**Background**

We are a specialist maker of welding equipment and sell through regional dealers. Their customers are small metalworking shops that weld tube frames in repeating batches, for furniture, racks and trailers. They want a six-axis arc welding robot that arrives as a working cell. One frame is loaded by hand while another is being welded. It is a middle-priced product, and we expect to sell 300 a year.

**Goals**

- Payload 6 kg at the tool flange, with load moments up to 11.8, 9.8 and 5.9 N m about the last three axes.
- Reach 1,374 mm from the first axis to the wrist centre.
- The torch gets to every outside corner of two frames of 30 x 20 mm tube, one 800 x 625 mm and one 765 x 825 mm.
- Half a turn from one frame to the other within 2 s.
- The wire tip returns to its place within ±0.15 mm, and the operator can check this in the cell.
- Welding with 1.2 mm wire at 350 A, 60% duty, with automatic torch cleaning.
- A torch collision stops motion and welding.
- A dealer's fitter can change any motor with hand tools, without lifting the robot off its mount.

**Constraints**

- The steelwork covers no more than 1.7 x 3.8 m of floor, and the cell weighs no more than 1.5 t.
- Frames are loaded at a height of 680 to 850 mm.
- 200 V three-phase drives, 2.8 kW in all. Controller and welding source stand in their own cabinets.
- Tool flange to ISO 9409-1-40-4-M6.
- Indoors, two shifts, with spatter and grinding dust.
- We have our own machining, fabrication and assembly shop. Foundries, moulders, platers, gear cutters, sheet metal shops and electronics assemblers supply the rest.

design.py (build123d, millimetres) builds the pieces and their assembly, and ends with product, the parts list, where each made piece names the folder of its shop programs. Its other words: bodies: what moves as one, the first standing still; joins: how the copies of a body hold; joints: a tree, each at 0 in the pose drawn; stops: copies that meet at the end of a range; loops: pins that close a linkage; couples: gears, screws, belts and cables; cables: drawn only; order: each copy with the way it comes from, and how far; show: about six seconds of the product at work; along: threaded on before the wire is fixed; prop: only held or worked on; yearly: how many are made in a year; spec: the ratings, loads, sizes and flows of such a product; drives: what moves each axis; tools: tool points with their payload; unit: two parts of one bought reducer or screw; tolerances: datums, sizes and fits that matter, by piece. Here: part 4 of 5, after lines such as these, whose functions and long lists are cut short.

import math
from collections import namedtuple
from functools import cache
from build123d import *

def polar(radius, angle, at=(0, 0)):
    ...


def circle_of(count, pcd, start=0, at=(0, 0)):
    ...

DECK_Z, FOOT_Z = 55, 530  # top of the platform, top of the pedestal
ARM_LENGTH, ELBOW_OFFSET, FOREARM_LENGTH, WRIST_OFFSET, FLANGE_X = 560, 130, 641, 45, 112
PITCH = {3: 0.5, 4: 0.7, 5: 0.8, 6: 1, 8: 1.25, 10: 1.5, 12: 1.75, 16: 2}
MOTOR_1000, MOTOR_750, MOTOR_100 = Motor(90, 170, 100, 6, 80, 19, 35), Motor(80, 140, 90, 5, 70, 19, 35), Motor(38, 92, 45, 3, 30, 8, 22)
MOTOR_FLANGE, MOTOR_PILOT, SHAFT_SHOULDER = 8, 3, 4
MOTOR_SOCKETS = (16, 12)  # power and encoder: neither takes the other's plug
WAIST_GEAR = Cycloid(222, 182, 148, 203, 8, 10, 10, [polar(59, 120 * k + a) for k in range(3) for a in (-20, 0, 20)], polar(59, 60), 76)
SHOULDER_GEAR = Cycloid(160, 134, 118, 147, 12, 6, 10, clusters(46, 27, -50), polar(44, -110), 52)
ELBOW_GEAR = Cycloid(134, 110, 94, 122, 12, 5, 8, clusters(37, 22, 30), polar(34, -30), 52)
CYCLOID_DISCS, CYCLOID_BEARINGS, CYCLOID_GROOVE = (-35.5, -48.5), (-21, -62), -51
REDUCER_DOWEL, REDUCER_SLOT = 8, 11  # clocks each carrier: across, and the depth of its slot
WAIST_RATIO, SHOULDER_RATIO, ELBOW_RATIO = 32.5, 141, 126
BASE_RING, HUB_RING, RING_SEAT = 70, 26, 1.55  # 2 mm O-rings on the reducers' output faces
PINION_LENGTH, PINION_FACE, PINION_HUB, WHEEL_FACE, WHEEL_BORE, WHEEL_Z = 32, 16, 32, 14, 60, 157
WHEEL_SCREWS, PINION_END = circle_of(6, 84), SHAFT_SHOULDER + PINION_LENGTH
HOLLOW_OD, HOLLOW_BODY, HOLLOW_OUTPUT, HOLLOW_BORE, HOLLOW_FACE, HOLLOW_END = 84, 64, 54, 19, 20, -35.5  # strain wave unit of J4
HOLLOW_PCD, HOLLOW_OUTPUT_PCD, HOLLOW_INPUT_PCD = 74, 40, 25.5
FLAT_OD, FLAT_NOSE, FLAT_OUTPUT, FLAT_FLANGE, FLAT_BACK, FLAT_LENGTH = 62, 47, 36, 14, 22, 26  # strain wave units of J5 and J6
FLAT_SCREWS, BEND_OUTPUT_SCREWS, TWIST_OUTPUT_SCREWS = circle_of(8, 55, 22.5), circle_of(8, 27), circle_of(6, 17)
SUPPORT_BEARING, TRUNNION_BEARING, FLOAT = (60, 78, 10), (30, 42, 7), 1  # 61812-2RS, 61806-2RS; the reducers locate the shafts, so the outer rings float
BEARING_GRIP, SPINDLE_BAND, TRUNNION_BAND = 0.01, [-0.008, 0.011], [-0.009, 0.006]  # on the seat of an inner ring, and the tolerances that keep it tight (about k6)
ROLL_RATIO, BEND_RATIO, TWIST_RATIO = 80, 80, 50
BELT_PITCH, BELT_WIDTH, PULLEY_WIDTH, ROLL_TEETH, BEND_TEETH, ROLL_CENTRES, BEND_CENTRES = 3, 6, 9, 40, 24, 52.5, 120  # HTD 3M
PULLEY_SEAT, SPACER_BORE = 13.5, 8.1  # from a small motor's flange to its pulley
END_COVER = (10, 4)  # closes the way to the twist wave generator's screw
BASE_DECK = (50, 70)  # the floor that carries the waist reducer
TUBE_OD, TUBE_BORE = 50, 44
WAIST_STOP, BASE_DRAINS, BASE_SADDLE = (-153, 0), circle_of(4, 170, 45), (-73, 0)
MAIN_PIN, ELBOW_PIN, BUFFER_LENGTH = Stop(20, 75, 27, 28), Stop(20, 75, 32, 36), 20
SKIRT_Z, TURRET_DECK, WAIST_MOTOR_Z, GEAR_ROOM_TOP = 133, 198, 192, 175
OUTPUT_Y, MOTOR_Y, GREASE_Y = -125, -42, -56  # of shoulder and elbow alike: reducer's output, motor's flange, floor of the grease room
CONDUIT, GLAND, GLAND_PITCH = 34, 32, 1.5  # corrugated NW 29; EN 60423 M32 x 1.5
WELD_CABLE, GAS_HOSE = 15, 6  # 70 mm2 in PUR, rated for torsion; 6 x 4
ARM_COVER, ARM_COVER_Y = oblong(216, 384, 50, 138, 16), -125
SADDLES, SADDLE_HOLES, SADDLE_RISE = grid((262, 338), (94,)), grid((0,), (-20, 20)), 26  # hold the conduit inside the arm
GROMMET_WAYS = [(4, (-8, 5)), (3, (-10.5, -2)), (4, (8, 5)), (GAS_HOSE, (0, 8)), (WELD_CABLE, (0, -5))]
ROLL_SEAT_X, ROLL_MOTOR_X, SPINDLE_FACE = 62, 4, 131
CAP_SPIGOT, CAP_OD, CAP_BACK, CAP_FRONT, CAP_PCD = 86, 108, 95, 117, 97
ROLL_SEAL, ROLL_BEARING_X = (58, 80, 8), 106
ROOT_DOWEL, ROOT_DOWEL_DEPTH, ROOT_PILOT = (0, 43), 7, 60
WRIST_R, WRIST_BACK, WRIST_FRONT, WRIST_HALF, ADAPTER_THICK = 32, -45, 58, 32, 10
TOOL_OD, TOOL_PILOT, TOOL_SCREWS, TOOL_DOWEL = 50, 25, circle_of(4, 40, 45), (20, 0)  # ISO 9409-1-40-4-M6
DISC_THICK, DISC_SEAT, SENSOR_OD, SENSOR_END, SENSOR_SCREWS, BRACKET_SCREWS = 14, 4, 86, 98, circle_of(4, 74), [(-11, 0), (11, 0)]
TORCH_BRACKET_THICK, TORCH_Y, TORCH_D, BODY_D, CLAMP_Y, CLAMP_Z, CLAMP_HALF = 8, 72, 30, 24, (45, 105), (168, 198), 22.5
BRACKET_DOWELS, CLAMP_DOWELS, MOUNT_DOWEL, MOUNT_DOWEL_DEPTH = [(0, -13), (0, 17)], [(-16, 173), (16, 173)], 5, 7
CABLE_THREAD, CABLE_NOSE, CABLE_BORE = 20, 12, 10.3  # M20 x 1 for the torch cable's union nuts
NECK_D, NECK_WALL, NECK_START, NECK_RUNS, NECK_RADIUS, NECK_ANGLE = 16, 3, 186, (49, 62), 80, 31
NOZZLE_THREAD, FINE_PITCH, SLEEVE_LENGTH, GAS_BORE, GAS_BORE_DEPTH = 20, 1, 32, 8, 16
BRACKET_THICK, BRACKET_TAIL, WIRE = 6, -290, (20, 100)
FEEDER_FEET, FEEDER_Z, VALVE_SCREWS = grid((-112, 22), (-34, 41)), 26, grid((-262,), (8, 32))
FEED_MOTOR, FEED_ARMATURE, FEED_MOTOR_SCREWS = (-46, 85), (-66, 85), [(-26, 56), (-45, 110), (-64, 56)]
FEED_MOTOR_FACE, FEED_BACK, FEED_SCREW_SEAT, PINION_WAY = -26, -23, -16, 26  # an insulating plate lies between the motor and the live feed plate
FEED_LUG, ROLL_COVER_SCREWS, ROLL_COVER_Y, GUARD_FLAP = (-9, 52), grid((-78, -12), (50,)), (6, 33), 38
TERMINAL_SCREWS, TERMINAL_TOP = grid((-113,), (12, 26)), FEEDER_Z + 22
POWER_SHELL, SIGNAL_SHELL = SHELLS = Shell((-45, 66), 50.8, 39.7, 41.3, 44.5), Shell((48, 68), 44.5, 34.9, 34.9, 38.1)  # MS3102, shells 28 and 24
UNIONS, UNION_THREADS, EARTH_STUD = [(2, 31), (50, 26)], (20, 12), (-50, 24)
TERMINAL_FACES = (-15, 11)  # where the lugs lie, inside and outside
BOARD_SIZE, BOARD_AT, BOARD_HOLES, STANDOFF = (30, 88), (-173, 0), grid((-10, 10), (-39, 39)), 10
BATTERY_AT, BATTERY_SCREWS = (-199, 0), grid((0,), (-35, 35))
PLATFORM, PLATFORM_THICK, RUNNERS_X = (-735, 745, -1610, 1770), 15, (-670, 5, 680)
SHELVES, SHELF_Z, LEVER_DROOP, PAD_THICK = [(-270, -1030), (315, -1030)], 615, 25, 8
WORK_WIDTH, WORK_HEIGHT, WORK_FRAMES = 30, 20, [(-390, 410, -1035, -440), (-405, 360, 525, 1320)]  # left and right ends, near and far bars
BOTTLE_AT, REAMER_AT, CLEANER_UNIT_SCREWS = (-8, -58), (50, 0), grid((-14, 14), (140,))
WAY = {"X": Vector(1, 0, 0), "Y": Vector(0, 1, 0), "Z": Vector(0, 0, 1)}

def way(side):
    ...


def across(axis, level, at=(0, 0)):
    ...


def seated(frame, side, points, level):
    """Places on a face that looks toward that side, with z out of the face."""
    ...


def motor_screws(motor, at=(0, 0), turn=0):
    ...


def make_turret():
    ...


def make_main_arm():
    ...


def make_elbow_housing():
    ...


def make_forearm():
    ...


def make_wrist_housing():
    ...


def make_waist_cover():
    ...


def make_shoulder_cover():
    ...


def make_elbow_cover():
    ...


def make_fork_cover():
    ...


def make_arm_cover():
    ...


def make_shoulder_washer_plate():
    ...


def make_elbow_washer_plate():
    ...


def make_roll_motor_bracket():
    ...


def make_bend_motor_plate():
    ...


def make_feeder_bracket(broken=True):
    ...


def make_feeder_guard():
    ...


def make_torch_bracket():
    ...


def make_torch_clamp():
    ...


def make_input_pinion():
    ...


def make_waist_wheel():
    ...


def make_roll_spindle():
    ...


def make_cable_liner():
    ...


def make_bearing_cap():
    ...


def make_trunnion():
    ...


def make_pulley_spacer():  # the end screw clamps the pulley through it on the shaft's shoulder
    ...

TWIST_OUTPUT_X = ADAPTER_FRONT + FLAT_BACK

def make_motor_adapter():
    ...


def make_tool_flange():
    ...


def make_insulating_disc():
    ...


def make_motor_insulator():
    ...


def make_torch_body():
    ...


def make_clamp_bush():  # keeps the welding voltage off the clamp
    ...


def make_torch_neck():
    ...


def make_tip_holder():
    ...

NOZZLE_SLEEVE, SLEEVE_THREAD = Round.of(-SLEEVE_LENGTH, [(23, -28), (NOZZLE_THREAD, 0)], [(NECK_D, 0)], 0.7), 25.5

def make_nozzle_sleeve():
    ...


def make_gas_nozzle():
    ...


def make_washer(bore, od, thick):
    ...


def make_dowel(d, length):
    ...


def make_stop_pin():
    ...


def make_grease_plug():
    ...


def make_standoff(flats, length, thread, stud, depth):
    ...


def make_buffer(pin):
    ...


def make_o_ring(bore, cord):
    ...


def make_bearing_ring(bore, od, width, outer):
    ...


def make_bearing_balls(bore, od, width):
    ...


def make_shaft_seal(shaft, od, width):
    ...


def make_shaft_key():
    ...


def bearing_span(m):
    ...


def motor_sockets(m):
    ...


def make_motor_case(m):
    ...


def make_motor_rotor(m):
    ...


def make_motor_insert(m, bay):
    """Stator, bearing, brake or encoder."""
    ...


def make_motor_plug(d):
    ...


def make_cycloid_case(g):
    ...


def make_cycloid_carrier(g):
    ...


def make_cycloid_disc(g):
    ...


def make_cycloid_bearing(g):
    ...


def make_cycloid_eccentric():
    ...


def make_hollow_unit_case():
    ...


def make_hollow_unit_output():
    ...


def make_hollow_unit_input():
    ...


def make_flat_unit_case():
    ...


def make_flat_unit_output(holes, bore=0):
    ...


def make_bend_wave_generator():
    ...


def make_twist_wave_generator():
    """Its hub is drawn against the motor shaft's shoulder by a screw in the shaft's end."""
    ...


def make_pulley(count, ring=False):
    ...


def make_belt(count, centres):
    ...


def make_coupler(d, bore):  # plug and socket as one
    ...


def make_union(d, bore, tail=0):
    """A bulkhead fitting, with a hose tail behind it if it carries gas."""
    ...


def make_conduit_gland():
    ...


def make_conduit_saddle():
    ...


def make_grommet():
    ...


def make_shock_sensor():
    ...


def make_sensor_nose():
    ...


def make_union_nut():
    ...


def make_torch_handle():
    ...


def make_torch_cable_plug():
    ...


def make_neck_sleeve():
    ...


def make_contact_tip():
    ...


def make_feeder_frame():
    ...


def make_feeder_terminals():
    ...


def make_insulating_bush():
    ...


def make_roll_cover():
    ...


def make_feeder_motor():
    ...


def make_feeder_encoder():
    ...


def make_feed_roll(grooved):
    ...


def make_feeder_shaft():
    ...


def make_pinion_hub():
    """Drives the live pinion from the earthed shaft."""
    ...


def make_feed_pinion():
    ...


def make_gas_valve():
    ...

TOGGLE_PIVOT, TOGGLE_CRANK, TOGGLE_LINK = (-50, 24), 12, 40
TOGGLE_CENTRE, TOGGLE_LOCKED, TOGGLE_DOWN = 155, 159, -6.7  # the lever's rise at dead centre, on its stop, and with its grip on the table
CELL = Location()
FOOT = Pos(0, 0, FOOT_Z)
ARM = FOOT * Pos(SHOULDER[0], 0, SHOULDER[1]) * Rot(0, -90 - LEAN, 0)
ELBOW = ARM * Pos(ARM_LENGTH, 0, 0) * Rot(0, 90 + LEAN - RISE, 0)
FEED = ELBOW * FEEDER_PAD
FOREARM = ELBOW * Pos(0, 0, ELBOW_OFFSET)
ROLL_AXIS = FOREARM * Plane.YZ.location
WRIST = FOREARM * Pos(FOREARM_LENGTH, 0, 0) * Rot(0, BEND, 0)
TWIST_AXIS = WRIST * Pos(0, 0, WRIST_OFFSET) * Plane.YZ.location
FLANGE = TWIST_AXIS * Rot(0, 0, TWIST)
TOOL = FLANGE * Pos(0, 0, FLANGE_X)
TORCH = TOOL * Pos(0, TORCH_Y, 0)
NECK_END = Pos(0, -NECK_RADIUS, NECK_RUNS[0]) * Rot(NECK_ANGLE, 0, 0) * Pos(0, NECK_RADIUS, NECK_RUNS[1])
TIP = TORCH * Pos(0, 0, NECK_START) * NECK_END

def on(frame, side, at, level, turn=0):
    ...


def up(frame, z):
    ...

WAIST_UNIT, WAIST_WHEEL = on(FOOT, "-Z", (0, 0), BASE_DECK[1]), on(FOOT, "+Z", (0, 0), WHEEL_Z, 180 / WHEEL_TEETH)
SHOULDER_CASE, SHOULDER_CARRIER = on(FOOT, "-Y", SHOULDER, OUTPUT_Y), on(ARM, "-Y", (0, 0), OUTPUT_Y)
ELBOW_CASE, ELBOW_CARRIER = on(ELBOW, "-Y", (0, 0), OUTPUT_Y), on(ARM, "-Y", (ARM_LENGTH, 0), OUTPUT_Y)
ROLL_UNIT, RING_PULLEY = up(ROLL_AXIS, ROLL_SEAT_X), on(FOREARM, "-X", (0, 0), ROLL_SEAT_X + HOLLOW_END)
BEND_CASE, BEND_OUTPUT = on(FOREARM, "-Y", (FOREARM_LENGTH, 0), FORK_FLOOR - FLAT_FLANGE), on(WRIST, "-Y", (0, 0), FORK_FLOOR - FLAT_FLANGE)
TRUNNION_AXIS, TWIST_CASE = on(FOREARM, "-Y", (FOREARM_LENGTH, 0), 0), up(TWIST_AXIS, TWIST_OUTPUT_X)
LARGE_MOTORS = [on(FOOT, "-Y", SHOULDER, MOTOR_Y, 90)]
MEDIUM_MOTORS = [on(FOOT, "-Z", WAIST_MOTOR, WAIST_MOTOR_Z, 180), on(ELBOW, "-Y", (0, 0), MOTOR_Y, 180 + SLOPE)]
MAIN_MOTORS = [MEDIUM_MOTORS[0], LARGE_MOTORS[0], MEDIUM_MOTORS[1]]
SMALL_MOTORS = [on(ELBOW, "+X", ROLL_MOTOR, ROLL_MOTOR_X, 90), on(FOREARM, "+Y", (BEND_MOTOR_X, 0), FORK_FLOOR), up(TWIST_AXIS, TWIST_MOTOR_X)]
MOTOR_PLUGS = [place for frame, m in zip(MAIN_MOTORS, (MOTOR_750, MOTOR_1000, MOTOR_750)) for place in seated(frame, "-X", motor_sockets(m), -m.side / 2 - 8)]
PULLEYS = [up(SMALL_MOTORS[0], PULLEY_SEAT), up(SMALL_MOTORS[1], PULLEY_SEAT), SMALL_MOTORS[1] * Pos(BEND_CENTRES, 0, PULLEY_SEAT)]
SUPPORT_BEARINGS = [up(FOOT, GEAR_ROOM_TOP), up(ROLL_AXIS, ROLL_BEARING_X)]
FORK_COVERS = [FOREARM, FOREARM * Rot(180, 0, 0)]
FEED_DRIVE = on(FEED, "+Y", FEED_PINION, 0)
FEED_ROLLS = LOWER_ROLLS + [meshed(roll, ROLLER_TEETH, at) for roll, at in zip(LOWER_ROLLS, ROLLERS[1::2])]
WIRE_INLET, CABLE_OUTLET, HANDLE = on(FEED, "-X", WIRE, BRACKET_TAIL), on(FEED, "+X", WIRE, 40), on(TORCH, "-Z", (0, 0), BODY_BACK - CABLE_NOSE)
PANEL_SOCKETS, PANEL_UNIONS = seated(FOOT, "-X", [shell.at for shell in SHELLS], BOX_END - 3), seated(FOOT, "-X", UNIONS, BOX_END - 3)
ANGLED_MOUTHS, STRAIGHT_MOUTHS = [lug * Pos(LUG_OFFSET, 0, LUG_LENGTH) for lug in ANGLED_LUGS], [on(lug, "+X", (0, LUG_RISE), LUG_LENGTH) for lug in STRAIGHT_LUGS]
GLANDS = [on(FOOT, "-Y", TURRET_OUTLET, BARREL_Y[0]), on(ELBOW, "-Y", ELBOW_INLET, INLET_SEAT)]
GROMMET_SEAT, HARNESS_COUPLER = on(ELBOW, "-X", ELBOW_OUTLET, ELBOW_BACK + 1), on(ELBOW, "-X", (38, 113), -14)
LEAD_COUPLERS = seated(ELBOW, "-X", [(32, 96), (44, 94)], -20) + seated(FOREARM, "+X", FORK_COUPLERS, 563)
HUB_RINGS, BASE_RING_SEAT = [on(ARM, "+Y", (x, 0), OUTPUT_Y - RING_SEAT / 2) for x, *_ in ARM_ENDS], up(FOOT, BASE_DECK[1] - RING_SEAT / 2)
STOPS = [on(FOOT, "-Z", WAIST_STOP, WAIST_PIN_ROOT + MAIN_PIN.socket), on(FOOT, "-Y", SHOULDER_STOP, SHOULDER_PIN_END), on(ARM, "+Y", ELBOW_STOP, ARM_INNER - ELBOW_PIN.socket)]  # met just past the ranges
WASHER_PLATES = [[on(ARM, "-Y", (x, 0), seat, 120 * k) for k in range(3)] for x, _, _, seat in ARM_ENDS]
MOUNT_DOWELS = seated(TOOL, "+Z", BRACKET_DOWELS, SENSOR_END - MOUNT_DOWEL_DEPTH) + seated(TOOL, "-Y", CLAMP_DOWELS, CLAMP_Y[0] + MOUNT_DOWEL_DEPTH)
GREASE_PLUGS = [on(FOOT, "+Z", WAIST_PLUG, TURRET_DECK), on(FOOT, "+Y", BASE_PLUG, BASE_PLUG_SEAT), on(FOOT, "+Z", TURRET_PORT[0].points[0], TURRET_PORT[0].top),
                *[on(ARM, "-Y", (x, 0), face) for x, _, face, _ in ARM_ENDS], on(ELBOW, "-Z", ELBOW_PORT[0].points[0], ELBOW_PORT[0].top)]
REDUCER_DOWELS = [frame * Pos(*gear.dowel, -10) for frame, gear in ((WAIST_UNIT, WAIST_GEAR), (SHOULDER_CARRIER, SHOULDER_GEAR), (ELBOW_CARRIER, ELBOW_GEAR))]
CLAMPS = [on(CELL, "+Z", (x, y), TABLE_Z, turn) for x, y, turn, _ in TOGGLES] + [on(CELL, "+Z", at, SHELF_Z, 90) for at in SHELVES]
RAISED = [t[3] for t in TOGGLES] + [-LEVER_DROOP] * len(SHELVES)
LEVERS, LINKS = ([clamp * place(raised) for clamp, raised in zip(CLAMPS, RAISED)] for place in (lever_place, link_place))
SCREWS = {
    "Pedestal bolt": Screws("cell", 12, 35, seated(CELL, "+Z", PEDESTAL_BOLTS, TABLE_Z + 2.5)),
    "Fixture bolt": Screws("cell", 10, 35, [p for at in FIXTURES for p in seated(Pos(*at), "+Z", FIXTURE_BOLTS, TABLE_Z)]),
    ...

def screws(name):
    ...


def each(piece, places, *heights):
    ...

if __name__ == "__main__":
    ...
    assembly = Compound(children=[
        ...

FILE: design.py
        WAIST_WHEEL * make_waist_wheel(),  # Waist wheel-1
        *each(make_bearing_ring(*SUPPORT_BEARING, False), SUPPORT_BEARINGS),  # Support bearing inner ring
        *each(make_bearing_ring(*SUPPORT_BEARING, True), SUPPORT_BEARINGS),  # Support bearing outer ring
        *each(make_bearing_balls(*SUPPORT_BEARING), SUPPORT_BEARINGS),  # Support bearing balls
        on(FOOT, "-Z", (0, 0), TURRET_DECK) * make_shaft_seal(TUBE_OD, 72, 8),  # Waist seal-1
        FOOT * make_turret(),  # Turret-1
        FOOT * make_waist_cover(),  # Waist cover-1
        FOOT * make_shoulder_cover(),  # Shoulder cover-1

        SHOULDER_CASE * make_cycloid_case(SHOULDER_GEAR),  # Shoulder reducer case-1
        SHOULDER_CARRIER * make_cycloid_carrier(SHOULDER_GEAR),  # Shoulder reducer carrier-1
        *each(make_cycloid_disc(SHOULDER_GEAR), [SHOULDER_CARRIER], *CYCLOID_DISCS),  # Shoulder reducer disc
        *each(make_cycloid_bearing(SHOULDER_GEAR), [SHOULDER_CASE], *CYCLOID_BEARINGS),  # Shoulder reducer bearing
        up(MAIN_MOTORS[1], MOTOR_Y - OUTPUT_Y) * make_cycloid_eccentric(),  # Shoulder reducer input-1
        up(SHOULDER_CASE, CYCLOID_GROOVE) * make_o_ring(SHOULDER_GEAR.nose - 3, 2),  # Shoulder O-ring-1
        ARM * make_main_arm(),  # Main arm-1
        ARM * make_arm_cover(),  # Arm cover-1
        *each(make_conduit_saddle(), seated(ARM, "-Y", SADDLES, ARM_COVER_Y) + seated(FOOT, "-Z", [BASE_SADDLE], BASE_DECK[0])),  # Conduit saddle
        *each(make_o_ring(HUB_RING, 2), HUB_RINGS),  # Hub O-ring
        *each(make_conduit_gland(), GLANDS),  # Conduit gland
        *each(make_dowel(REDUCER_DOWEL, 20), REDUCER_DOWELS),  # Reducer dowel
        *each(make_grease_plug(), GREASE_PLUGS),  # Grease plug
        *each(make_stop_pin(), STOPS),  # Stop pin
        *each(make_buffer(MAIN_PIN), STOPS[:2]),  # Buffer
        STOPS[2] * make_buffer(ELBOW_PIN),  # Elbow buffer-1
        *each(make_shoulder_washer_plate(), WASHER_PLATES[0]),  # Shoulder washer plate
        *each(make_elbow_washer_plate(), WASHER_PLATES[1]),  # Elbow washer plate

        ELBOW_CASE * make_cycloid_case(ELBOW_GEAR),  # Elbow reducer case-1
        ELBOW_CARRIER * make_cycloid_carrier(ELBOW_GEAR),  # Elbow reducer carrier-1
        *each(make_cycloid_disc(ELBOW_GEAR), [ELBOW_CARRIER], *CYCLOID_DISCS),  # Elbow reducer disc
        *each(make_cycloid_bearing(ELBOW_GEAR), [ELBOW_CASE], *CYCLOID_BEARINGS),  # Elbow reducer bearing
        up(MAIN_MOTORS[2], MOTOR_Y - OUTPUT_Y) * make_cycloid_eccentric(),  # Elbow reducer input-1
        up(ELBOW_CASE, CYCLOID_GROOVE) * make_o_ring(ELBOW_GEAR.nose - 3, 2),  # Elbow O-ring-1
        ELBOW * make_elbow_housing(),  # Elbow housing-1
        ELBOW * make_elbow_cover(),  # Elbow cover-1
        GROMMET_SEAT * make_grommet(),  # Grommet-1
        HARNESS_COUPLER * make_coupler(20, 11.2),  # Harness coupler-1
        *each(make_coupler(10, 4.2), LEAD_COUPLERS[::2]),  # Lead coupler
        *each(make_coupler(8, 3.2), LEAD_COUPLERS[1::2]),  # Encoder coupler

        *each(make_motor_case(MOTOR_1000), LARGE_MOTORS),  # Large motor case
        *each(make_motor_insert(MOTOR_1000, "stator"), LARGE_MOTORS),  # Large motor stator
        *each(make_motor_rotor(MOTOR_1000), LARGE_MOTORS),  # Large motor rotor
        *each(make_motor_insert(MOTOR_1000, "front"), LARGE_MOTORS, 0, bearing_span(MOTOR_1000)),  # Large motor bearing
        *each(make_motor_insert(MOTOR_1000, "brake"), LARGE_MOTORS),  # Large motor brake
        *each(make_motor_insert(MOTOR_1000, "encoder"), LARGE_MOTORS),  # Large motor encoder
        *each(make_o_ring(MOTOR_1000.pilot + 3, 1.5), LARGE_MOTORS, -0.6),  # Large flange O-ring
        *each(make_motor_case(MOTOR_750), MEDIUM_MOTORS),  # Medium motor case
        *each(make_motor_insert(MOTOR_750, "stator"), MEDIUM_MOTORS),  # Medium motor stator
        *each(make_motor_rotor(MOTOR_750), MEDIUM_MOTORS),  # Medium motor rotor
        *each(make_motor_insert(MOTOR_750, "front"), MEDIUM_MOTORS, 0, bearing_span(MOTOR_750)),  # Medium motor bearing
        *each(make_motor_insert(MOTOR_750, "brake"), MEDIUM_MOTORS),  # Medium motor brake
        *each(make_motor_insert(MOTOR_750, "encoder"), MEDIUM_MOTORS),  # Medium motor encoder
        *each(make_o_ring(MOTOR_750.pilot + 3, 1.5), MEDIUM_MOTORS, -0.6),  # Medium flange O-ring
        *each(make_motor_case(MOTOR_100), SMALL_MOTORS),  # Small motor case
        *each(make_motor_insert(MOTOR_100, "stator"), SMALL_MOTORS),  # Small motor stator
        *each(make_motor_rotor(MOTOR_100), SMALL_MOTORS),  # Small motor rotor
        *each(make_motor_insert(MOTOR_100, "front"), SMALL_MOTORS, 0, bearing_span(MOTOR_100)),  # Small motor bearing
        *each(make_motor_insert(MOTOR_100, "brake"), SMALL_MOTORS),  # Small motor brake
        *each(make_motor_insert(MOTOR_100, "encoder"), SMALL_MOTORS),  # Small motor encoder
        *each(make_motor_plug(MOTOR_SOCKETS[0]), MOTOR_PLUGS[::2]),  # Motor plug
        *each(make_motor_plug(MOTOR_SOCKETS[1]), MOTOR_PLUGS[1::2]),  # Encoder plug
        *each(make_shaft_key(), MAIN_MOTORS),  # Shaft key
        *each(make_input_pinion(), MAIN_MOTORS, SHAFT_SHOULDER),  # Input pinion
        *each(make_washer(6.4, 24, 3), MAIN_MOTORS, PINION_END),  # End washer

        ROLL_UNIT * make_hollow_unit_case(),  # Roll circular spline-1
        ROLL_UNIT * make_hollow_unit_output(),  # Roll flexspline-1
        ROLL_UNIT * make_hollow_unit_input(),  # Roll wave generator-1
        RING_PULLEY * make_pulley(ROLL_TEETH, True),  # Ring pulley-1
        PULLEYS[0] * make_pulley(ROLL_TEETH),  # Roll pulley-1
        PULLEYS[0] * make_belt(ROLL_TEETH, ROLL_CENTRES),  # Roll belt-1
        *each(make_washer(4.3, 12, 1), PULLEYS, PULLEY_WIDTH),  # Pulley washer
        *each(make_pulley_spacer(), SMALL_MOTORS[:2]),  # Pulley spacer
        ELBOW * make_roll_motor_bracket(),  # Roll motor bracket-1
        ROLL_AXIS * make_bearing_cap(),  # Bearing cap-1
        on(ROLL_AXIS, "-Z", (0, 0), CAP_BACK + ROLL_SEAL[2]) * make_shaft_seal(*ROLL_SEAL),  # Roll seal-1
        ROLL_AXIS * make_roll_spindle(),  # Roll spindle-1
        ROLL_AXIS * make_cable_liner(),  # Cable liner-1
        ROLL_AXIS * Pos(*ROOT_DOWEL, SPINDLE_FACE + ROOT_DOWEL_DEPTH - 12) * make_dowel(5, 12),  # Forearm dowel-1
        FOREARM * make_forearm(),  # Forearm-1
        *each(make_washer(5.3, 10, 1), SCREWS["Forearm bolt"].places, -1),  # Forearm washer

        BEND_CASE * make_flat_unit_case(),  # Bend circular spline-1
        BEND_OUTPUT * make_flat_unit_output(BEND_OUTPUT_SCREWS),  # Bend flexspline-1
        BEND_CASE * make_bend_wave_generator(),  # Bend wave generator-1
        *each(make_pulley(BEND_TEETH), [on(PULLEYS[1], "-Z", (0, 0), PULLEY_WIDTH), PULLEYS[2]]),  # Bend pulley
        PULLEYS[1] * make_belt(BEND_TEETH, BEND_CENTRES),  # Bend belt-1
        FOREARM * make_bend_motor_plate(),  # Bend motor plate-1
        TRUNNION_AXIS * make_trunnion(),  # Trunnion-1
        up(TRUNNION_AXIS, WRIST_HALF - 7) * make_bearing_ring(*TRUNNION_BEARING, False),  # Trunnion bearing inner ring-1
        up(TRUNNION_AXIS, WRIST_HALF - 7) * make_bearing_ring(*TRUNNION_BEARING, True),  # Trunnion bearing outer ring-1
        up(TRUNNION_AXIS, WRIST_HALF - 7) * make_bearing_balls(*TRUNNION_BEARING),  # Trunnion bearing balls-1
        *each(make_fork_cover(), FORK_COVERS),  # Fork cover
        WRIST * make_wrist_housing(),  # Wrist housing-1
        TWIST_AXIS * make_motor_adapter(),  # Motor adapter-1
        TWIST_CASE * make_flat_unit_case(),  # Twist circular spline-1
        up(FLANGE, TWIST_OUTPUT_X) * make_flat_unit_output(TWIST_OUTPUT_SCREWS, END_COVER[0]),  # Twist flexspline-1
        up(FLANGE, TWIST_OUTPUT_X - END_COVER[1]) * make_dowel(END_COVER[0] + 0.3, END_COVER[1]),  # End cover-1
        TWIST_CASE * make_twist_wave_generator(),  # Twist wave generator-1
        FLANGE * make_tool_flange(),  # Tool flange-1

        TOOL * Pos(*TOOL_DOWEL, -7) * make_dowel(6, 14),  # Tool dowel-1
        TOOL * make_insulating_disc(),  # Insulating disc-1
        *each(make_washer(6.4, 12, 1.6), SCREWS["Disc screw"].places, -1.6),  # Disc washer
        TOOL * make_shock_sensor(),  # Shock sensor-1
        TOOL * make_sensor_nose(),  # Sensor nose-1
        TOOL * make_torch_bracket(),  # Torch bracket-1
        *each(make_dowel(MOUNT_DOWEL, 2 * MOUNT_DOWEL_DEPTH), MOUNT_DOWELS),  # Mount dowel
        TOOL * make_torch_clamp(),  # Torch clamp-1
        TORCH * make_torch_body(),  # Torch body-1
        up(TORCH, NECK_START) * make_torch_neck(),  # Torch neck-1
        TORCH * make_clamp_bush(),  # Clamp bush-1
        up(TORCH, NECK_START) * make_neck_sleeve(),  # Neck sleeve-1
        TIP * make_tip_holder(),  # Tip holder-1
        TIP * make_contact_tip(),  # Contact tip-1
        TIP * make_nozzle_sleeve(),  # Nozzle sleeve-1
        TIP * make_gas_nozzle(),  # Gas nozzle-1
        HANDLE * make_torch_handle(),  # Torch cable end-1
        CABLE_OUTLET * make_torch_cable_plug(),  # Torch cable plug-1
        *each(make_union_nut(), [HANDLE, CABLE_OUTLET]),  # Torch cable nut

        FEED * make_feeder_bracket(),  # Feeder bracket-1
        FEED * make_feeder_guard(),  # Feeder guard-1
        *each(make_standoff(19, FEEDER_Z - BRACKET_THICK, 6, BRACKET_THICK, 10), seated(FEED, "+Z", FEEDER_FEET, BRACKET_THICK)),  # Insulator
        FEED * make_feeder_frame(),  # Feeder frame-1
        FEED * make_feeder_terminals(),  # Feeder terminals-1
        FEED * make_roll_cover(),  # Roll cover-1
        FEED * make_motor_insulator(),  # Motor insulator-1
        *each(make_insulating_bush(), SCREWS["Feeder motor screw"].places),  # Insulating bush
        FEED * make_feeder_motor(),  # Feeder motor-1
        FEED * make_feeder_encoder(),  # Feeder encoder-1
        FEED_DRIVE * make_feeder_shaft(),  # Feeder shaft-1
        FEED_DRIVE * make_pinion_hub(),  # Pinion hub-1
        FEED_DRIVE * make_feed_pinion(),  # Feed pinion-1
        *each(make_feed_roll(True), FEED_ROLLS[:2]),  # Feed roll
        *each(make_feed_roll(False), FEED_ROLLS[2:]),  # Pressure roll
        FEED * make_gas_valve(),  # Gas valve-1
        WIRE_INLET * make_union(UNION_THREADS[1], 5),  # Wire inlet-1

        *screws("Pedestal bolt"),  # Pedestal bolt
        *screws("Fixture bolt"),  # Fixture bolt
        *screws("Work screw"),  # Work screw
        *screws("Rest screw"),  # Rest screw
        *screws("Guide screw"),  # Guide screw
        *screws("Hold-down screw"),  # Hold-down screw
        *screws("Return bolt"),  # Return bolt
        *screws("Stand bolt"),  # Stand bolt
        *screws("Cleaner screw"),  # Cleaner screw
        *screws("Reamer screw"),  # Reamer screw
        *screws("Cutter screw"),  # Cutter screw
        *screws("Foot bolt"),  # Foot bolt
        *screws("Lid screw"),  # Lid screw
        *screws("Earth stud"),  # Earth stud
        *screws("Connector plate screw"),  # Connector plate screw
        *screws("Socket screw"),  # Socket screw
        *screws("Standoff screw"),  # Standoff screw
        *screws("Holder screw"),  # Holder screw
        *screws("Board screw"),  # Board screw
        *screws("Base saddle screw"),  # Base saddle screw
        *screws("Waist carrier bolt"),  # Waist carrier bolt
        *screws("Waist case bolt"),  # Waist case bolt
        *screws("Wheel screw"),  # Wheel screw
        *screws("Waist motor screw"),  # Waist motor screw
        *screws("Waist cover screw"),  # Waist cover screw
        *screws("Pinion screw"),  # Pinion screw
        *screws("Earth screw"),  # Earth screw
        *screws("Shoulder case bolt"),  # Shoulder case bolt
        *screws("Shoulder motor screw"),  # Shoulder motor screw
        *screws("Shoulder cover screw"),  # Shoulder cover screw
        *screws("Shoulder hub bolt"),  # Shoulder hub bolt
        *screws("Elbow hub bolt"),  # Elbow hub bolt
        *screws("Arm cover screw"),  # Arm cover screw
        *screws("Saddle screw"),  # Saddle screw
        *screws("Elbow case bolt"),  # Elbow case bolt
        *screws("Elbow motor screw"),  # Elbow motor screw
        *screws("Elbow cover screw"),  # Elbow cover screw
        *screws("Blanking screw"),  # Blanking screw
        *screws("Roll case screw"),  # Roll case screw
        *screws("Ring pulley screw"),  # Ring pulley screw
        *screws("Roll motor screw"),  # Roll motor screw
        *screws("Roll bracket screw"),  # Roll bracket screw
        *screws("Pulley screw"),  # Pulley screw
        *screws("Bearing cap screw"),  # Bearing cap screw
        *screws("Spindle screw"),  # Spindle screw
        *screws("Forearm bolt"),  # Forearm bolt
        *screws("Bend case screw"),  # Bend case screw
        *screws("Bend motor screw"),  # Bend motor screw
        *screws("Bend plate screw"),  # Bend plate screw
        *screws("Trunnion screw"),  # Trunnion screw
        *screws("Belt cover screw"),  # Belt cover screw
        *screws("Lead cover screw"),  # Lead cover screw
        *screws("Wrist screw"),  # Wrist screw
        *screws("Twist motor screw"),  # Twist motor screw
        *screws("Twist case screw"),  # Twist case screw
        *screws("Generator screw"),  # Generator screw
        *screws("Flange screw"),  # Flange screw
        *screws("Disc screw"),  # Disc screw
        *screws("Sensor screw"),  # Sensor screw
        *screws("Torch bracket screw"),  # Torch bracket screw
        *screws("Clamp screw"),  # Clamp screw
        *screws("Pinch screw"),  # Pinch screw
        *screws("Feeder bracket bolt"),  # Feeder bracket bolt
        *screws("Feeder screw"),  # Feeder screw
        *screws("Feeder motor screw"),  # Feeder motor screw
        *screws("Feeder lug bolt"),  # Feeder lug bolt
        *screws("Roll cover screw"),  # Roll cover screw
        *screws("Terminal block screw"),  # Terminal block screw
        *screws("Guard screw"),  # Guard screw
        *screws("Valve screw"),  # Valve screw
    ])


# ---- Cable ways: lists of (body, point)
def point(frame, *at):
    return (frame * Pos(*at)).position


def rounded(vector, digits=3):
    return [round(v, digits) for v in vector]


def heading(frame, side="+Z"):
    return rounded(point(frame, way(side)) - frame.position, 6)


def via(body, frame, *points):
    return [(body, point(frame, *p)) for p in points]


def along(body, frame, *heights):
    return via(body, frame, *[(0, 0, z) for z in heights])


def tangents(path):
    chords = [(b - a).normalized() for (_, a), (_, b) in zip(path, path[1:])]
    return [(a + b).normalized() for a, b in zip(chords[:1] + chords, chords + chords[-1:])]


def strand(path, radius, angle):
    """The way of one lead in a bundle."""
    (u, v), side, laid = polar(radius, angle), WAY["Y"], []
    for (body, p), ahead in zip(path, tangents(path)):
        side = (side - ahead * side.dot(ahead)).normalized()
        laid.append((body, p + side * u + ahead.cross(side) * v))
    return laid


def cable(d, finish, *ways):
    path = sum(ways, [])
    return {"d": d, "finish": finish, "through": [[body, rounded(p, 1), rounded(ahead)] for (body, p), ahead in zip(path, tangents(path)) if body]}


IN_BASE_SADDLE = via("cell", FOOT, *[(BASE_SADDLE[0] + x, 0, BASE_DECK[0] - SADDLE_RISE) for x in (-18, 18)])
TO_TURRET = via("cell", FOOT, (-135, 0, 26)) + IN_BASE_SADDLE + via("cell", FOOT, (-14, 0, 35), (0, 0, 70)) + via("turret", FOOT, (0, 0, 185))
TO_NECK = TO_TURRET + via("turret", FOOT, (9, -10, 217), (38, -23, 230), (66, -27, 229))
SHOULDER_LOOP = (via("turret", FOOT, (115, -185, 206), (131, -224, 228), (147, -250, 265)) + via(None, FOOT, (153, -257, 312))  # 530 long, and across the axis, so that it serves J2's whole range
                 + via("arm", ARM, (15, -248, 7), (56, -225, 4), (92, -196, 19), (122, -171, 47), (159, -157, 73), (204, -152, 90)))
IN_ARM_SADDLES = via("arm", ARM, *[(x + half, ARM_COVER_Y - SADDLE_RISE, z) for x, z in SADDLES for half in (-10, 10)])
ELBOW_LOOP = (via("arm", ARM, (395, -155, 92), (438, -172, 82), (472, -200, 63), (495, -226, 30)) + via(None, ELBOW, (10, -236, -44), (51, -227, -24))  # 430 long, likewise
              + via("elbow", ELBOW, (86, -200, -6), (106, -159, 6)))
ARM_CONDUIT = along("turret", GLANDS[0], 4, 22) + SHOULDER_LOOP + IN_ARM_SADDLES + ELBOW_LOOP + along("elbow", GLANDS[1], 22, 4)
TO_GLAND = TO_NECK + via("turret", FOOT, (97, -46, 212)) + along("turret", GLANDS[0], -36)
TO_ELBOW = TO_GLAND + ARM_CONDUIT + along("elbow", GLANDS[1], -14) + via("elbow", ELBOW, (110, -64, 12), (102, -48, 19), (87, -30, 31), (74, -12, 41))
TO_FEEDER = TO_ELBOW + via("elbow", ELBOW, (61, 10, 48), (38, 31, 55), (0, 37, 66), (-90, 33, 76))
TO_COUPLER = via("elbow", ELBOW, (60, 12, 49), (37, 32, 63), (22, 38, 100)) + along("elbow", HARNESS_COUPLER, -20, -14, -5)
TO_FORK = (along("elbow", HARNESS_COUPLER, 5, 14, 20) + via("elbow", ELBOW, (-52, 20, 117), (-34, 2, 125), (8, 0, ELBOW_OFFSET))
           + via("forearm", FOREARM, (100, 0, 0), (300, 0, -12), (466, 0, 0), (489, -12, 0), (495, -34, 0)))
THROUGH_BEND = via("forearm", FOREARM, (609, -57, 10), (632, -55, 1), (641, -38, 0)) + via("wrist", WRIST, (0, -18, 0), (-3, -3, 9), (-5, 0, 27))
THROUGH_TORCH = along("tool", TORCH, CLAMP_Z[0], NECK_START + NECK_RUNS[0] - 5, NECK_START + NECK_RUNS[0]) + along("tool", TIP, -NECK_RUNS[1], 5 - NECK_RUNS[1], 12)
TORCH_ARCH = (via("elbow", CELL, (-70, 20, 1748)) + via("forearm", CELL, (33, 22, 1785), (144, 22, 1845)) + via(None, CELL, (226, 16, 1888), (308, 6, 1896))
              + via("wrist", CELL, (389, -4, 1867), (435, -16, 1779)))
POWER, SIGNAL = (along("cell", socket, -14, -30) for socket in PANEL_SOCKETS)
CURRENT, GAS = along("cell", ANGLED_MOUTHS[0], 0, 10), along("cell", PANEL_UNIONS[1], -16, -28, -40)
UNDER_FEEDER = via("elbow", FEED, (-176, 8, -6), (-183, -4, 40))
SPARE_TURN = via("elbow", FEED, *[(x, -10 - k, z) for k, (x, z) in enumerate(circle_of(8, 84, -60, (76, 86)))])  # of the shock sensor's lead
CABLE_TIE = Plane(TORCH_ARCH[1][1], WAY["Y"], tangents(TORCH_ARCH)[1] - WAY["Y"] * tangents(TORCH_ARCH)[1].Y).location


def lead(d, finish, start, path, angle, *onward):
    """A lead of the harness, which is laid round the welding cable."""
    return cable(d, finish, start, strand(path, (WELD_CABLE + d) / 2, angle), *onward)


def coupled(k, end=1):
    """Out of a coupler, at the motor's end (1) or the harness's (-1)."""
    return along("elbow" if k < 2 else "forearm", LEAD_COUPLERS[k], 5 * end, 16 * end, 25 * end)


def out_of_elbow(k):
    return along("elbow", GROMMET_SEAT * Pos(*GROMMET_WAYS[k][1]), -18, -12, 2, 8)


def plugged(k, body):
    return along(body, MOTOR_PLUGS[k], 26, 18)


def trailing(d, fitting, length, y, out=62):
    """A cable from the connector plate down to the platform, and off its edge toward the cabinets."""
    x, near, z = point(fitting, 0, 0, length)
    return cable(d, RUBBER, along("cell", fitting, length, length + 8), via("cell", CELL, (x - out, near, z - 70), (x - 20, near, 300), (x - 10, (near + y) / 2, 140), (x - 70, y, DECK_Z + d / 2 + 20), (x - 150, y, DECK_Z + d / 2 + 4), (x - 200, y, DECK_Z + d / 2 + 2), (PLATFORM[0], y, DECK_Z + d / 2 + 2)))


# ---- Words of the product's description
WHITE, DARK, STEEL, RUBBER, PLASTIC = "#dddad0 paint", "#3d3d40 paint", "#35302d paint", "black rubber", "black plastic"
ORANGE, GREEN = "orange plastic", "green plastic"
IRON, CAST_ALLOY, ALLOY, MILD, SHEET, GEAR_STEEL = "cast iron", "aluminium A356", "aluminium 6061-T6", "mild steel S235", "steel DC01", "case-hardening steel 16MnCr5"
SHAFT_STEEL, BRASS, LAMINATE = "steel C45", "brass C360", "phenolic laminate"


def made(material, finish, *names, **more):
    return {name: {"folder": name.lower().replace(" ", "_"), "material": material, "finish": finish, **more} for name in names}


def bought(what, grams, finish="steel", material="steel", threads=()):
    return {"bought": what, "grams": round(grams, 1), "finish": finish, "material": material} | ({"threads": threads} if threads else {})


def thread(d, start, end, points=((0, 0),), axis="Z", male=False, pitch=0):
    return [{"male": male, "d": d, "pitch": pitch or PITCH[d], "from": rounded(across(axis, start, p).origin), "to": rounded(across(axis, end, p).origin)} for p in points]


def motor_pieces(size, m, watts, grams):
    what = f"AC servomotor 200 V {watts} W, {m.side} flange, with 24 V brake and 17-bit absolute encoder"
    return {f"{size} motor case": bought(what, 0.33 * grams, "black paint", "aluminium", thread(m.screw, 0, -MOTOR_FLANGE, motor_screws(m)) if m is MOTOR_100 else
                                        [t for d, at in zip(MOTOR_SOCKETS, motor_sockets(m)) for t in thread(d, -m.side / 2 - 8, -m.side / 2, [at], "X", True, 0.75)]),
            f"{size} motor stator": bought(what, 0.28 * grams, "copper"), f"{size} motor bearing": bought(what, 0.015 * grams),
            f"{size} motor rotor": bought(what, 0.25 * grams, threads=thread(4 if m is MOTOR_100 else 6, m.reach, m.reach - 14)),
            f"{size} motor brake": bought(what, 0.09 * grams, "blackened steel"), f"{size} motor encoder": bought(what, 0.02 * grams, "red plastic", "PBT-GF30")}


def reducer_pieces(axis, g, ratio, torque, grams):
    what = f"cycloidal reducer {g.od} across, {ratio}:1, {torque} N m, with main bearings and seals" + ", single stage, with a splined eccentric on its axis" * (g is not WAIST_GEAR)
    seat = BASE_DECK[1] - WHEEL_Z
    return {f"{axis} reducer case": bought(what, 0.32 * grams, "blackened steel"), f"{axis} reducer carrier": bought(what, 0.385 * grams, threads=thread(g.bolt, 0, -19, g.bolts)),
            f"{axis} reducer disc": bought(what, 0.09 * grams), f"{axis} reducer bearing": bought(what, 0.025 * grams),
            f"{axis} reducer input": bought(what, 0.065 * grams, threads=thread(6, seat, seat + 14, WHEEL_SCREWS) if g is WAIST_GEAR else ()), f"{axis} O-ring": {"bought": f"ORING {g.nose - 3}x2"}}


def strain_wave_pieces(axis, what, grams, output_threads, input_threads=()):
    return {f"{axis} circular spline": bought(what, 0.7 * grams, "blackened steel"), f"{axis} flexspline": bought(what, 0.18 * grams, threads=output_threads),
            f"{axis} wave generator": bought(what, 0.12 * grams, threads=input_threads)}


def copies(name, first, last=0):
    return [f"{name}-{k}" for k in range(first, max(first, last) + 1)]


def one(*names):
    return [f"{name}-1" for name in names]


def motor_body(size, k):
    return [f"{size} motor {part}-{k}" for part in ("case", "stator", "brake", "encoder")] + copies(f"{size} motor bearing", 2 * k - 1, 2 * k)


def reducer_case(axis):
    return [f"{axis} reducer case-1", *copies(f"{axis} reducer bearing", 1, 2)]


def reducer_carrier(axis):
    return [f"{axis} reducer carrier-1", *copies(f"{axis} reducer disc", 1, 2)]


def strain_wave(axis):
    return one(f"{axis} circular spline", f"{axis} flexspline", f"{axis} wave generator")


def bearing(name, k):
    return [f"{name} bearing {part}-{k}" for part in BEARING_PARTS]


def with_screws(bodies):
    return {body: held + [c for name, kind in SCREWS.items() if kind.body == body for c in copies(name, 1, len(kind.places))] for body, held in bodies.items()}


def hinge(name, parent, child, frame, side="+Z", limits=None):
    return {"name": name, "type": "hinge", "on": parent, "moves": child, "at": rounded(frame.position, 4), "axis": heading(frame, side)} | ({"range": list(limits)} if limits else {})


def put(what, frame=CELL, side="+Z", travel=100):
    return {"put": [what] if isinstance(what, str) else what, "from": heading(frame, side), "travel": travel}


def slip_on(what):
    return {"put": [what], "in_place": "opened"}  # an endless O-ring is stretched on, and a belt laid on slack


def screw_in(name, k=0, more=10):
    kind = SCREWS[name]
    return put(copies(name, k or 1, k or len(kind.places)), kind.places[max(k - 1, 0)], travel=kind.length + more)


def one_by_one(name):
    return [screw_in(name, k + 1, 2) for k in range(len(SCREWS[name].places))]


def group(name, first, *steps):
    return {"group": name, "steps": [{"put": [first] if isinstance(first, str) else first}, *steps]}


def reducer_group(axis, k, *more):
    return group(f"{axis.lower()} reducer", [*reducer_case(axis), *reducer_carrier(axis), f"{axis} reducer input-1"], slip_on(f"{axis} O-ring-1"), put(f"Reducer dowel-{k}", REDUCER_DOWELS[k - 1], travel=20), *more)


def fit_main_motor(axis, k, size, n):
    frame, name = MAIN_MOTORS[k - 1], f"{axis.lower()} motor"
    return [group(name, [*motor_body(size, n), f"{size} motor rotor-{n}"], put(f"{size} flange O-ring-{n}", frame, travel=40), put(f"Shaft key-{k}", frame, "+X", 15),
                  put(f"Input pinion-{k}", frame, travel=40), put(f"End washer-{k}", frame, travel=10), screw_in("Pinion screw", k)),
            put(f"@{name}", frame, "-Z", 150), screw_in(f"{axis} motor screw"), put([f"Motor plug-{k}", f"Encoder plug-{k}"], frame, "-X", 12)]


def fit_pulley(name, k):
    spacer = [put(f"Pulley spacer-{k}", PULLEYS[k - 1], travel=25)] * (k < 3)
    return [*spacer, put(name, PULLEYS[k - 1], travel=20), put(f"Pulley washer-{k}", PULLEYS[k - 1], travel=10), screw_in("Pulley screw", k)]


def fit_lug(lug, washer, frame, fastener):
    return [put(copy, frame, travel=70) for copy in (lug, f"Lug washer-{washer}", fastener)]


def fixture(side, k, posts, rails, ends, toggles):
    """Welded on the bench, and painted but for the toggle clamps and the faces that touch work, return lug and platform."""
    pair = 2 * k - 1, 2 * k
    return group(f"{side} fixture", f"Fixture plate-{k}", put(posts), rails, put(copies("Tube rest", *pair) + copies("Screw jaw", *pair), side="-Y"), put([f"Outrigger-{k}", *ends]),
                 put([*copies("Locator", *pair), *copies("Screw jaw", pair[0] + 4, pair[1] + 4), f"Locator-{k + 4}", f"Screw jaw-{k + 8}"], travel=70),
                 *[put([f"Toggle {part}-{n}" for part in ("clamp", "lever", "grip", "link", "plunger")], travel=40) for n in toggles])


def toggle_joints(k):
    raised, lever = RAISED[k - 1], f"toggle lever {k}"
    return [hinge(lever, "cell", lever, LEVERS[k - 1], "+Y", (min(TOGGLE_DOWN - raised, 0), TOGGLE_LOCKED - raised)) | {"holds_by": [f"Toggle clamp-{k}", f"Toggle lever-{k}"]},
            hinge(f"toggle link {k}", lever, f"toggle link {k}", LINKS[k - 1], "+Y"),
            hinge(f"toggle plunger {k}", "cell", f"toggle plunger {k}", CLAMPS[k - 1] * Pos(35, 0, TOGGLE_PIVOT[1]), "+X") | {"type": "slide"}]


def joined(how, holder, *held):
    return [[copy, holder, how] for some in held for copy in ([some] if isinstance(some, str) else some)]


FEEDER, GEAR_MOTOR = "four-roll wire feed plate", "gear motor 24 V 65 W, 350 rpm, with encoder and insulated pinion"
TORCH_CABLE, TERMINAL = "ends of a 350 A coaxial torch cable, with insulated union nuts M20 x 1", "feed-through welding terminal 400 A, M10 copper stud in an insulating M20 x 1.5 body"
CLEANER_UNIT, CUTTER_UNIT = "column of a torch cleaning station 24 V, with nozzle clamp and spray head", "pneumatic wire cutter with tray"
ROLLS = [*copies("Feed roll", 1, 2), *copies("Pressure roll", 1, 2)]
TOGGLE_UNIT = "weld-on push toggle clamp, 2 kN, locks past centre, with a riveted friction pivot"
SENSOR_UNIT = "torch shock sensor 24 V with break contact"
FRONT_PARTS = [*copies("Wide post", 1, 4), *copies("Post", 1, 2), "Tall post-1", *copies("Stop block", 1, 6)]
REAR_PARTS = [*copies("Post", 3, 7), "Clamp post-1", *copies("Stop block", 7, 8)]
WORK_PADS, WORK_JAWS = [*copies("Thrust pad", 1, 4), *copies("End pad", 1, 2), "Thrust pad-5"], [*copies("Screw jaw", 1, 4), "Screw jaw-9", "Clamp post-1", "Screw jaw-10"]
TOGGLE_NUMBERS = range(1, len(CLAMPS) + 1)
BRIGHT_SCREWS = ("Shoulder hub bolt", "Elbow hub bolt", "Forearm bolt", "Belt cover screw", "Lead cover screw")  # zinc flake
WRIST_LEADS = [(4, ORANGE, POWER), (3, GREEN, SIGNAL)] * 2
BEARING_PARTS = ("inner ring", "outer ring", "balls")
AXES = ("waist", "shoulder", "elbow", "roll", "bend", "twist")


def pose(seconds, *angles, feed=0):
    return {"move": dict(zip(AXES, angles)) | ({"wire feed": feed} if feed else {}), "seconds": seconds, "steady": bool(feed)}


product = {
    "name": "Six-axis arc welding robot in its cell",
    "yearly": 300,
    "pieces": {
        **made(IRON, DARK, "Base", "Turret"),
        **made(CAST_ALLOY, WHITE, "Main arm", "Elbow housing", "Forearm", "Wrist housing", "Elbow cover", "Fork cover"),
        **made(CAST_ALLOY, DARK, "Waist cover", "Shoulder cover"),
        **made("aluminium 5052-H32", WHITE, "Arm cover"),
        **made(SHEET, DARK, "Box lid", "Connector plate"),
        **made(SHEET, "zinc steel", "Roll motor bracket", "Bend motor plate"),
        **made(SHEET, "#b9b7b0 paint", "Feeder guard"),
        **made(MILD, "#b9b7b0 paint", "Feeder bracket"),
        **made(MILD, "zinc steel", "Torch bracket"),
        **made(GEAR_STEEL, "steel", "Input pinion", "Waist wheel"),
        **made(SHAFT_STEEL, "blackened steel", "Cable tube", "Trunnion", "Pulley spacer"),
        **made(SHAFT_STEEL, "zinc steel", "Shoulder washer plate", "Elbow washer plate"),
        **made(SHAFT_STEEL, "nickel", "Roll spindle", "Tool flange"),
        **made(ALLOY, WHITE, "Bearing cap", "Motor adapter"),
        **made(ALLOY, "aluminium", "Cable liner", "Torch clamp"),
        **made(LAMINATE, PLASTIC, "Insulating disc", "Clamp bush", "Motor insulator"),
        **made(BRASS, "brass", "Torch body", "Tip holder"),
        **made("copper", "copper", "Torch neck", threads=[{"male": True, "d": NECK_D, "pitch": FINE_PITCH, "from": rounded(NECK_END.position), "to": rounded(point(NECK_END, 0, 0, -SLEEVE_LENGTH - 3))}]),

        **made("copper", "blackened steel", "Gas nozzle", threads=thread(NOZZLE_THREAD, -24, 3, pitch=FINE_PITCH)),
        **made("FR4", GREEN, "Battery board"),
        **made(MILD, "#55504e paint", "Pedestal foot", "Pedestal column", "Pedestal top"),
        **made(MILD, "#5b504a paint", "Platform", "Runner", "Cross member", "Fixture plate"),
        **made(MILD, STEEL, "Wide post", "Post", "Tall post", "Clamp post", "Rail", "Tube rest", "Stop block", "Screw jaw", "Locator", "Outrigger", "Stop bracket"),
        **made(MILD, "#b9b7b0 paint", "Spike"),
        **made(MILD, "black paint", "Cleaner foot", "Cleaner post", "Cleaner top"),
        **{f"{side} work frame": {"bought": f"the work: tacked frame of {WORK_WIDTH} x {WORK_HEIGHT} tube, {far - near} wide", "material": MILD, "finish": "blackened steel", "prop": True} for side, (*_, near, far) in zip(("Front", "Rear"), WORK_FRAMES)},
        **motor_pieces("Large", MOTOR_1000, 1000, 4500), **motor_pieces("Medium", MOTOR_750, 750, 3100), **motor_pieces("Small", MOTOR_100, 100, 480),
        **reducer_pieces("Waist", WAIST_GEAR, WAIST_RATIO, 490, 11400), **reducer_pieces("Shoulder", SHOULDER_GEAR, SHOULDER_RATIO, 412, 6300), **reducer_pieces("Elbow", ELBOW_GEAR, ELBOW_RATIO, 245, 3800),
        **strain_wave_pieces("Roll", f"hollow strain wave reducer unit, size 17, {ROLL_RATIO}:1, with crossed roller bearing", 850,
                             thread(3, HOLLOW_FACE, HOLLOW_FACE - 7, circle_of(12, HOLLOW_OUTPUT_PCD)), thread(3, HOLLOW_END, HOLLOW_END + 6, circle_of(6, HOLLOW_INPUT_PCD))),
        **strain_wave_pieces("Bend", f"flat strain wave reducer unit, size 17, {BEND_RATIO}:1, with crossed roller bearing and input shaft", 380,
                             thread(4, 0, -9, BEND_OUTPUT_SCREWS), thread(4, -FLAT_FLANGE - MOTOR_100.reach, 2 - FLAT_FLANGE - PULLEY_SEAT)),
        **strain_wave_pieces("Twist", f"flat strain wave reducer unit, size 17, {TWIST_RATIO}:1, with crossed roller bearing", 360, thread(4, 0, -9, TWIST_OUTPUT_SCREWS)),
        **{f"Support bearing {part}": bought("sealed deep groove ball bearing 61812-2RS, 60 x 78 x 10", grams) for part, grams in zip(BEARING_PARTS, (43, 49, 12))},
        **{f"Trunnion bearing {part}": bought("sealed deep groove ball bearing 61806-2RS, 30 x 42 x 7", grams) for part, grams in zip(BEARING_PARTS, (10.5, 12.5, 3.4))},
        "Waist seal": bought("rotary shaft seal 50 x 72 x 8, type A, nbr", 28, RUBBER, "rubber NBR"),
        "Roll seal": bought("rotary shaft seal 58 x 80 x 8, type A, nbr", 32, RUBBER, "rubber NBR"),
        "End cover": bought("rubber end cover 10 x 4, nbr", 0.4, RUBBER, "rubber NBR"),
        "Large flange O-ring": {"bought": f"ORING {MOTOR_1000.pilot + 3}x1.5"},
        "Medium flange O-ring": {"bought": f"ORING {MOTOR_750.pilot + 3}x1.5"},
        "Base O-ring": {"bought": f"ORING {BASE_RING}x2"},
        "Hub O-ring": {"bought": f"ORING {HUB_RING}x2"},
        "Ring pulley": bought(f"timing pulley HTD 3M, {ROLL_TEETH} teeth, one flange, bolt-on", 22, "aluminium", "aluminium"),
        "Roll pulley": bought(f"timing pulley HTD 3M, {ROLL_TEETH} teeth, one flange, 8 mm D bore", 27, "aluminium", "aluminium"),
        "Bend pulley": bought(f"timing pulley HTD 3M, {BEND_TEETH} teeth, one flange, 8 mm D bore", 9, "aluminium", "aluminium"),
        "Roll belt": bought("timing belt HTD 225-3M-6", 4, RUBBER, "rubber CR"),
        "Bend belt": bought("timing belt HTD 312-3M-6", 5, RUBBER, "rubber CR"),
        "Shaft key": bought("parallel key DIN 6885 A 6 x 6 x 22", 6),
        "End washer": bought("shaft end washer 6.4 x 24 x 3", 10),
        "Pulley washer": bought("large washer ISO 7093 M4", 0.8),
        "Pedestal washer": {"bought": "ISO7089 M12"},
        "Foot washer": {"bought": "ISO7089 M16"},
        "Earth nut": {"bought": "ISO4032 M6"},
        "Disc washer": {"bought": "ISO7089 M6"},
        "Forearm washer": {"bought": "ISO7089 M5"},
        "Lug washer": {"bought": "ISO7089 M10"},
        "Lug nut": {"bought": "ISO4032 M10"},
        **{name: {"bought": "ISO4032 M8", "finish": "blackened steel"} for name in ("Lock nut", "Weld nut")},
        **{f"{name} dowel": {"bought": f"ISO2338 {size}"} for name, size in (("Foot", "10x20"), ("Reducer", "8x20"), ("Forearm", "5x12"), ("Tool", "6x14"), ("Mount", "5x14"))},
        "Grease plug": bought("taper screw plug DIN 906 M10 x 1, sealed with thread locker", 4, "zinc steel", threads=thread(10, 0, -8, male=True, pitch=1)),
        "Stop pin": bought(f"grooved pin ISO 8740 {MAIN_PIN.d} x {MAIN_PIN.length}", 182),
        "Buffer": bought("urethane buffer sleeve 20 x 28 x 20", 8, RUBBER, "TPU"),
        "Elbow buffer": bought("urethane buffer sleeve 20 x 36 x 20", 17, RUBBER, "TPU"),
        "Conduit gland": bought("swivel gland M32 x 1.5 for NW 29 conduit", 15, PLASTIC, "PA6", thread(GLAND, 0, -13, male=True, pitch=GLAND_PITCH)),
        "Conduit saddle": bought("saddle for NW 29 conduit with M4 inserts", 18, PLASTIC, "PA6", thread(4, 0, 8, SADDLE_HOLES)),
        "Grommet": bought("slit rubber grommet for five leads, for a 30 mm hole", 9, RUBBER, "rubber NBR"),
        "Panel socket": bought("keyed flange socket MS3102 28-21, 37 poles, 500 V 13 A", 85, "aluminium", "aluminium", thread(POWER_SHELL.thread, 22, 4, male=True, pitch=1.41)),
        "Signal socket": bought("keyed flange socket MS3102 24-28, 24 poles", 62, "aluminium", "aluminium", thread(SIGNAL_SHELL.thread, 22, 4, male=True, pitch=1.41)),
        "Cable plug": bought("keyed cable plug MS3106 28-21, 37 poles, 500 V 13 A", 140, "aluminium", "aluminium", thread(POWER_SHELL.thread, 8, 22, pitch=1.41)),  # each plug's coupling ring is drawn as part of it
        "Signal plug": bought("keyed cable plug MS3106 24-28, 24 poles", 105, "aluminium", "aluminium", thread(SIGNAL_SHELL.thread, 8, 22, pitch=1.41)),
        "Motor plug": bought("keyed circular plug M16, 250 V 20 A", 12, PLASTIC, "zinc", thread(MOTOR_SOCKETS[0], -6, 0, pitch=0.75)),
        "Encoder plug": bought("keyed circular plug M12, 8 poles, 30 V 2 A", 8, PLASTIC, "zinc", thread(MOTOR_SOCKETS[1], -6, 0, pitch=0.75)),
        "Lead coupler": bought("keyed in-line plug and socket, 6 poles, 250 V 4 A", 4, "white plastic", "PA6"),  # those of J5 and J6 lie opposite ways round
        "Encoder coupler": bought("keyed in-line plug and socket, 8 poles, 30 V 1 A", 2, GREEN, "PA6"),
        "Harness coupler": bought("keyed in-line plug and socket of the wrist harness, 24 poles, 250 V 4 A", 14, "white plastic", "PA6"),
        "Welding terminal": bought(TERMINAL, 10, "#7a2a1e plastic", "bakelite", thread(UNION_THREADS[0], 0, -12, male=True, pitch=1.5)),
        "Terminal stud": bought(TERMINAL, 51, "copper", "copper", [t for z in TERMINAL_FACES for t in thread(10, z + math.copysign(18, z), z, male=True)]),
        "Straight lug": bought("tubular cable lug 70 mm2, M10", 42, "copper", "copper"),
        "Angled lug": bought("tubular cable lug 70 mm2, M10, 90 degrees", 65, "copper", "copper"),
        "Terminal nut": bought("lock nut M20 x 1.5", 2.2, PLASTIC, "PA6-GF30", thread(UNION_THREADS[0], 0, 6, pitch=1.5)),
        "Terminal boot": bought("push-on insulating boot for an M10 terminal with a 70 mm2 lug", 32, RUBBER, "rubber EPDM"),
        "Gas union": bought("bulkhead union M12 x 1 with a tail for 6 x 4 hose", 52, "brass", "brass", thread(12, 0, -12, male=True, pitch=1)),
        "Wire inlet": bought("insulating wire inlet M12 x 1, bore 5", 8, PLASTIC, "PA6-GF30", thread(12, 0, -12, male=True, pitch=1)),
        "Union nut": bought("lock nut M12 x 1", 7, "brass", "brass", thread(12, 0, 6, pitch=1)),
        "Standoff": bought("hexagon standoff M3 x 10, tapped through", 1.6, "brass", "brass", thread(3, 0, STANDOFF)),
        "Battery holder": bought("holder for one AA cell, with leads and M3 inserts", 9, PLASTIC, "PP", thread(3, 0, 5, BATTERY_SCREWS)),
        "Battery": bought("primary cell ER14505, 3.6 V 2.4 Ah", 18, "purple plastic"),
        "Shock sensor": bought(SENSOR_UNIT, 480, PLASTIC, "aluminium", thread(5, DISC_THICK, DISC_THICK + 12, SENSOR_SCREWS)),
        "Sensor nose": bought(SENSOR_UNIT, 170, "aluminium", "aluminium", thread(6, SENSOR_END, SENSOR_END - 13, BRACKET_SCREWS)),
        "Neck sleeve": bought("glass-silicone insulating sleeve 16 x 1", 7, RUBBER, "silicone"),
        "Contact tip": bought("contact tip M6 for 1.2 mm wire", 10, "copper", "copper", thread(6, 20, 12, male=True)),
        "Nozzle sleeve": bought("nozzle insulator for a 350 A torch, glass-mica for 500 C with moulded-in brass threads", 14, PLASTIC, "ceramic",
                                thread(NECK_D, -SLEEVE_LENGTH, 0, pitch=FINE_PITCH) + thread(NOZZLE_THREAD, 0, -SLEEVE_THREAD, male=True, pitch=FINE_PITCH)),
        "Torch cable end": bought(TORCH_CABLE, 130, "#a8a49c plastic", "brass"),
        "Torch cable plug": bought(TORCH_CABLE, 320, PLASTIC, "brass"),
        "Torch cable nut": bought(TORCH_CABLE, 65, PLASTIC, "brass", thread(CABLE_THREAD, -8, 3, pitch=FINE_PITCH)),
        "Insulator": bought("standoff insulator M6 x 20, male and female", 16, "#7a2a1e plastic", "bakelite", thread(6, 0, -BRACKET_THICK, male=True) + thread(6, 20, 10)),
        "Feeder frame": bought(FEEDER, 1020, PLASTIC, "aluminium",
                               thread(CABLE_THREAD, 40, 30, [WIRE], "X", True, FINE_PITCH) + thread(10, -100, -83, [FEED_LUG], "X") + thread(4, 6, -4, ROLL_COVER_SCREWS, "Y") + thread(3, FEEDER_Z + 8, FEEDER_Z, TERMINAL_SCREWS)),
        "Feeder terminals": bought("insulated terminal block, 4 poles, 24 V", 9, PLASTIC, "PA6"),
        "Roll cover": bought("roll cover for the four-roll feed plate", 40, PLASTIC, "PC"),
        "Insulating bush": bought("insulating cup bush for an M5 cap screw", 0.9, PLASTIC, "PPS-GF40"),
        "Feeder motor": bought(GEAR_MOTOR, 1500, "black paint", threads=thread(5, FEED_MOTOR_FACE, -38, FEED_MOTOR_SCREWS, "Y")),
        "Feeder encoder": bought(GEAR_MOTOR, 60, PLASTIC, "PBT-GF30"),
        "Feeder shaft": bought(GEAR_MOTOR, 50),
        "Pinion hub": bought(GEAR_MOTOR, 2, PLASTIC, "PPS-GF40"),
        "Feed pinion": bought(GEAR_MOTOR, 9),
        "Feed roll": bought(FEEDER, 135),
        "Pressure roll": bought(FEEDER, 135),
        "Gas valve": bought("solenoid gas valve 24 V 6 W", 210, "zinc steel", "brass", thread(4, 0, -9, VALVE_SCREWS)),
        "Thrust pad": bought("round thrust pad M8, 16 x 8, set with thread locker", 9.5, "blackened steel", threads=thread(8, 0, PAD_THICK)),
        "End pad": bought("round thrust pad M8, 25 x 8, set with thread locker", 28, "blackened steel", threads=thread(8, 0, PAD_THICK)),
        "Toggle clamp": bought(TOGGLE_UNIT, 340, "blackened steel"),
        "Toggle link": bought(TOGGLE_UNIT, 25, "zinc steel"),
        "Toggle plunger": bought(TOGGLE_UNIT, 100, "zinc steel"),
        "Toggle lever": bought(TOGGLE_UNIT, 45, "zinc steel"),
        "Toggle grip": bought(TOGGLE_UNIT, 30, "#c0281e plastic", "PVC"),
        "Cleaner body": bought(CLEANER_UNIT, 1700, "#1f4fa8 paint", "aluminium"),
        "Nozzle clamp": bought(CLEANER_UNIT, 340, "aluminium", "aluminium"),
        "Spray head": bought(CLEANER_UNIT, 160, "aluminium", "aluminium", thread(28, 162, 176, [BOTTLE_AT], pitch=3)),
        "Cleaner reamer": bought("pneumatic nozzle reamer", 1900, "aluminium", "aluminium", thread(6, 20, 76, CLEANER_UNIT_SCREWS, "X")),
        "Wire cutter": bought(CUTTER_UNIT, 1600, "black paint", "aluminium"),
        "Cutter jaws": bought(CUTTER_UNIT, 165),
        "Spray bottle": bought("bottle for anti-spatter fluid, 200 ml", 36, "#b07a2a plastic", "HDPE", thread(28, 162, 176, [BOTTLE_AT], male=True, pitch=3)),
        **{name: {"bought": f"{kind.standard} M{kind.d}x{kind.length}", "finish": "zinc steel" if name in BRIGHT_SCREWS else "blackened steel"} for name, kind in SCREWS.items()},
    },
    "tolerances": {name: {"features": [{"at": [(bore + BEARING_GRIP) / 2, 0, shoulder - width / 2], "size": band, "ra": 0.8}]} for name, (bore, _, width), shoulder, band in (
        ("Roll spindle", SUPPORT_BEARING, ROLL_BEARING_X + SUPPORT_BEARING[2], SPINDLE_BAND), ("Trunnion", TRUNNION_BEARING, WRIST_HALF, TRUNNION_BAND))},
    "bodies": with_screws({
        "cell": ["Platform-1", "Base-1", *reducer_carrier("Waist")],
        "turret": [*one("Turret", "Waist cover", "Shoulder cover", "Waist O-ring", "Shoulder O-ring", "Waist seal", "Support bearing outer ring", "Conduit gland", "Large flange O-ring", "Medium flange O-ring"),
                   *reducer_case("Waist"), *reducer_case("Shoulder"), *motor_body("Medium", 1), *motor_body("Large", 1), *copies("Motor plug", 1, 2), *copies("Encoder plug", 1, 2),
                   "Grease plug-1", "Grease plug-3", *copies("Stop pin", 1, 2), *copies("Buffer", 1, 2)],
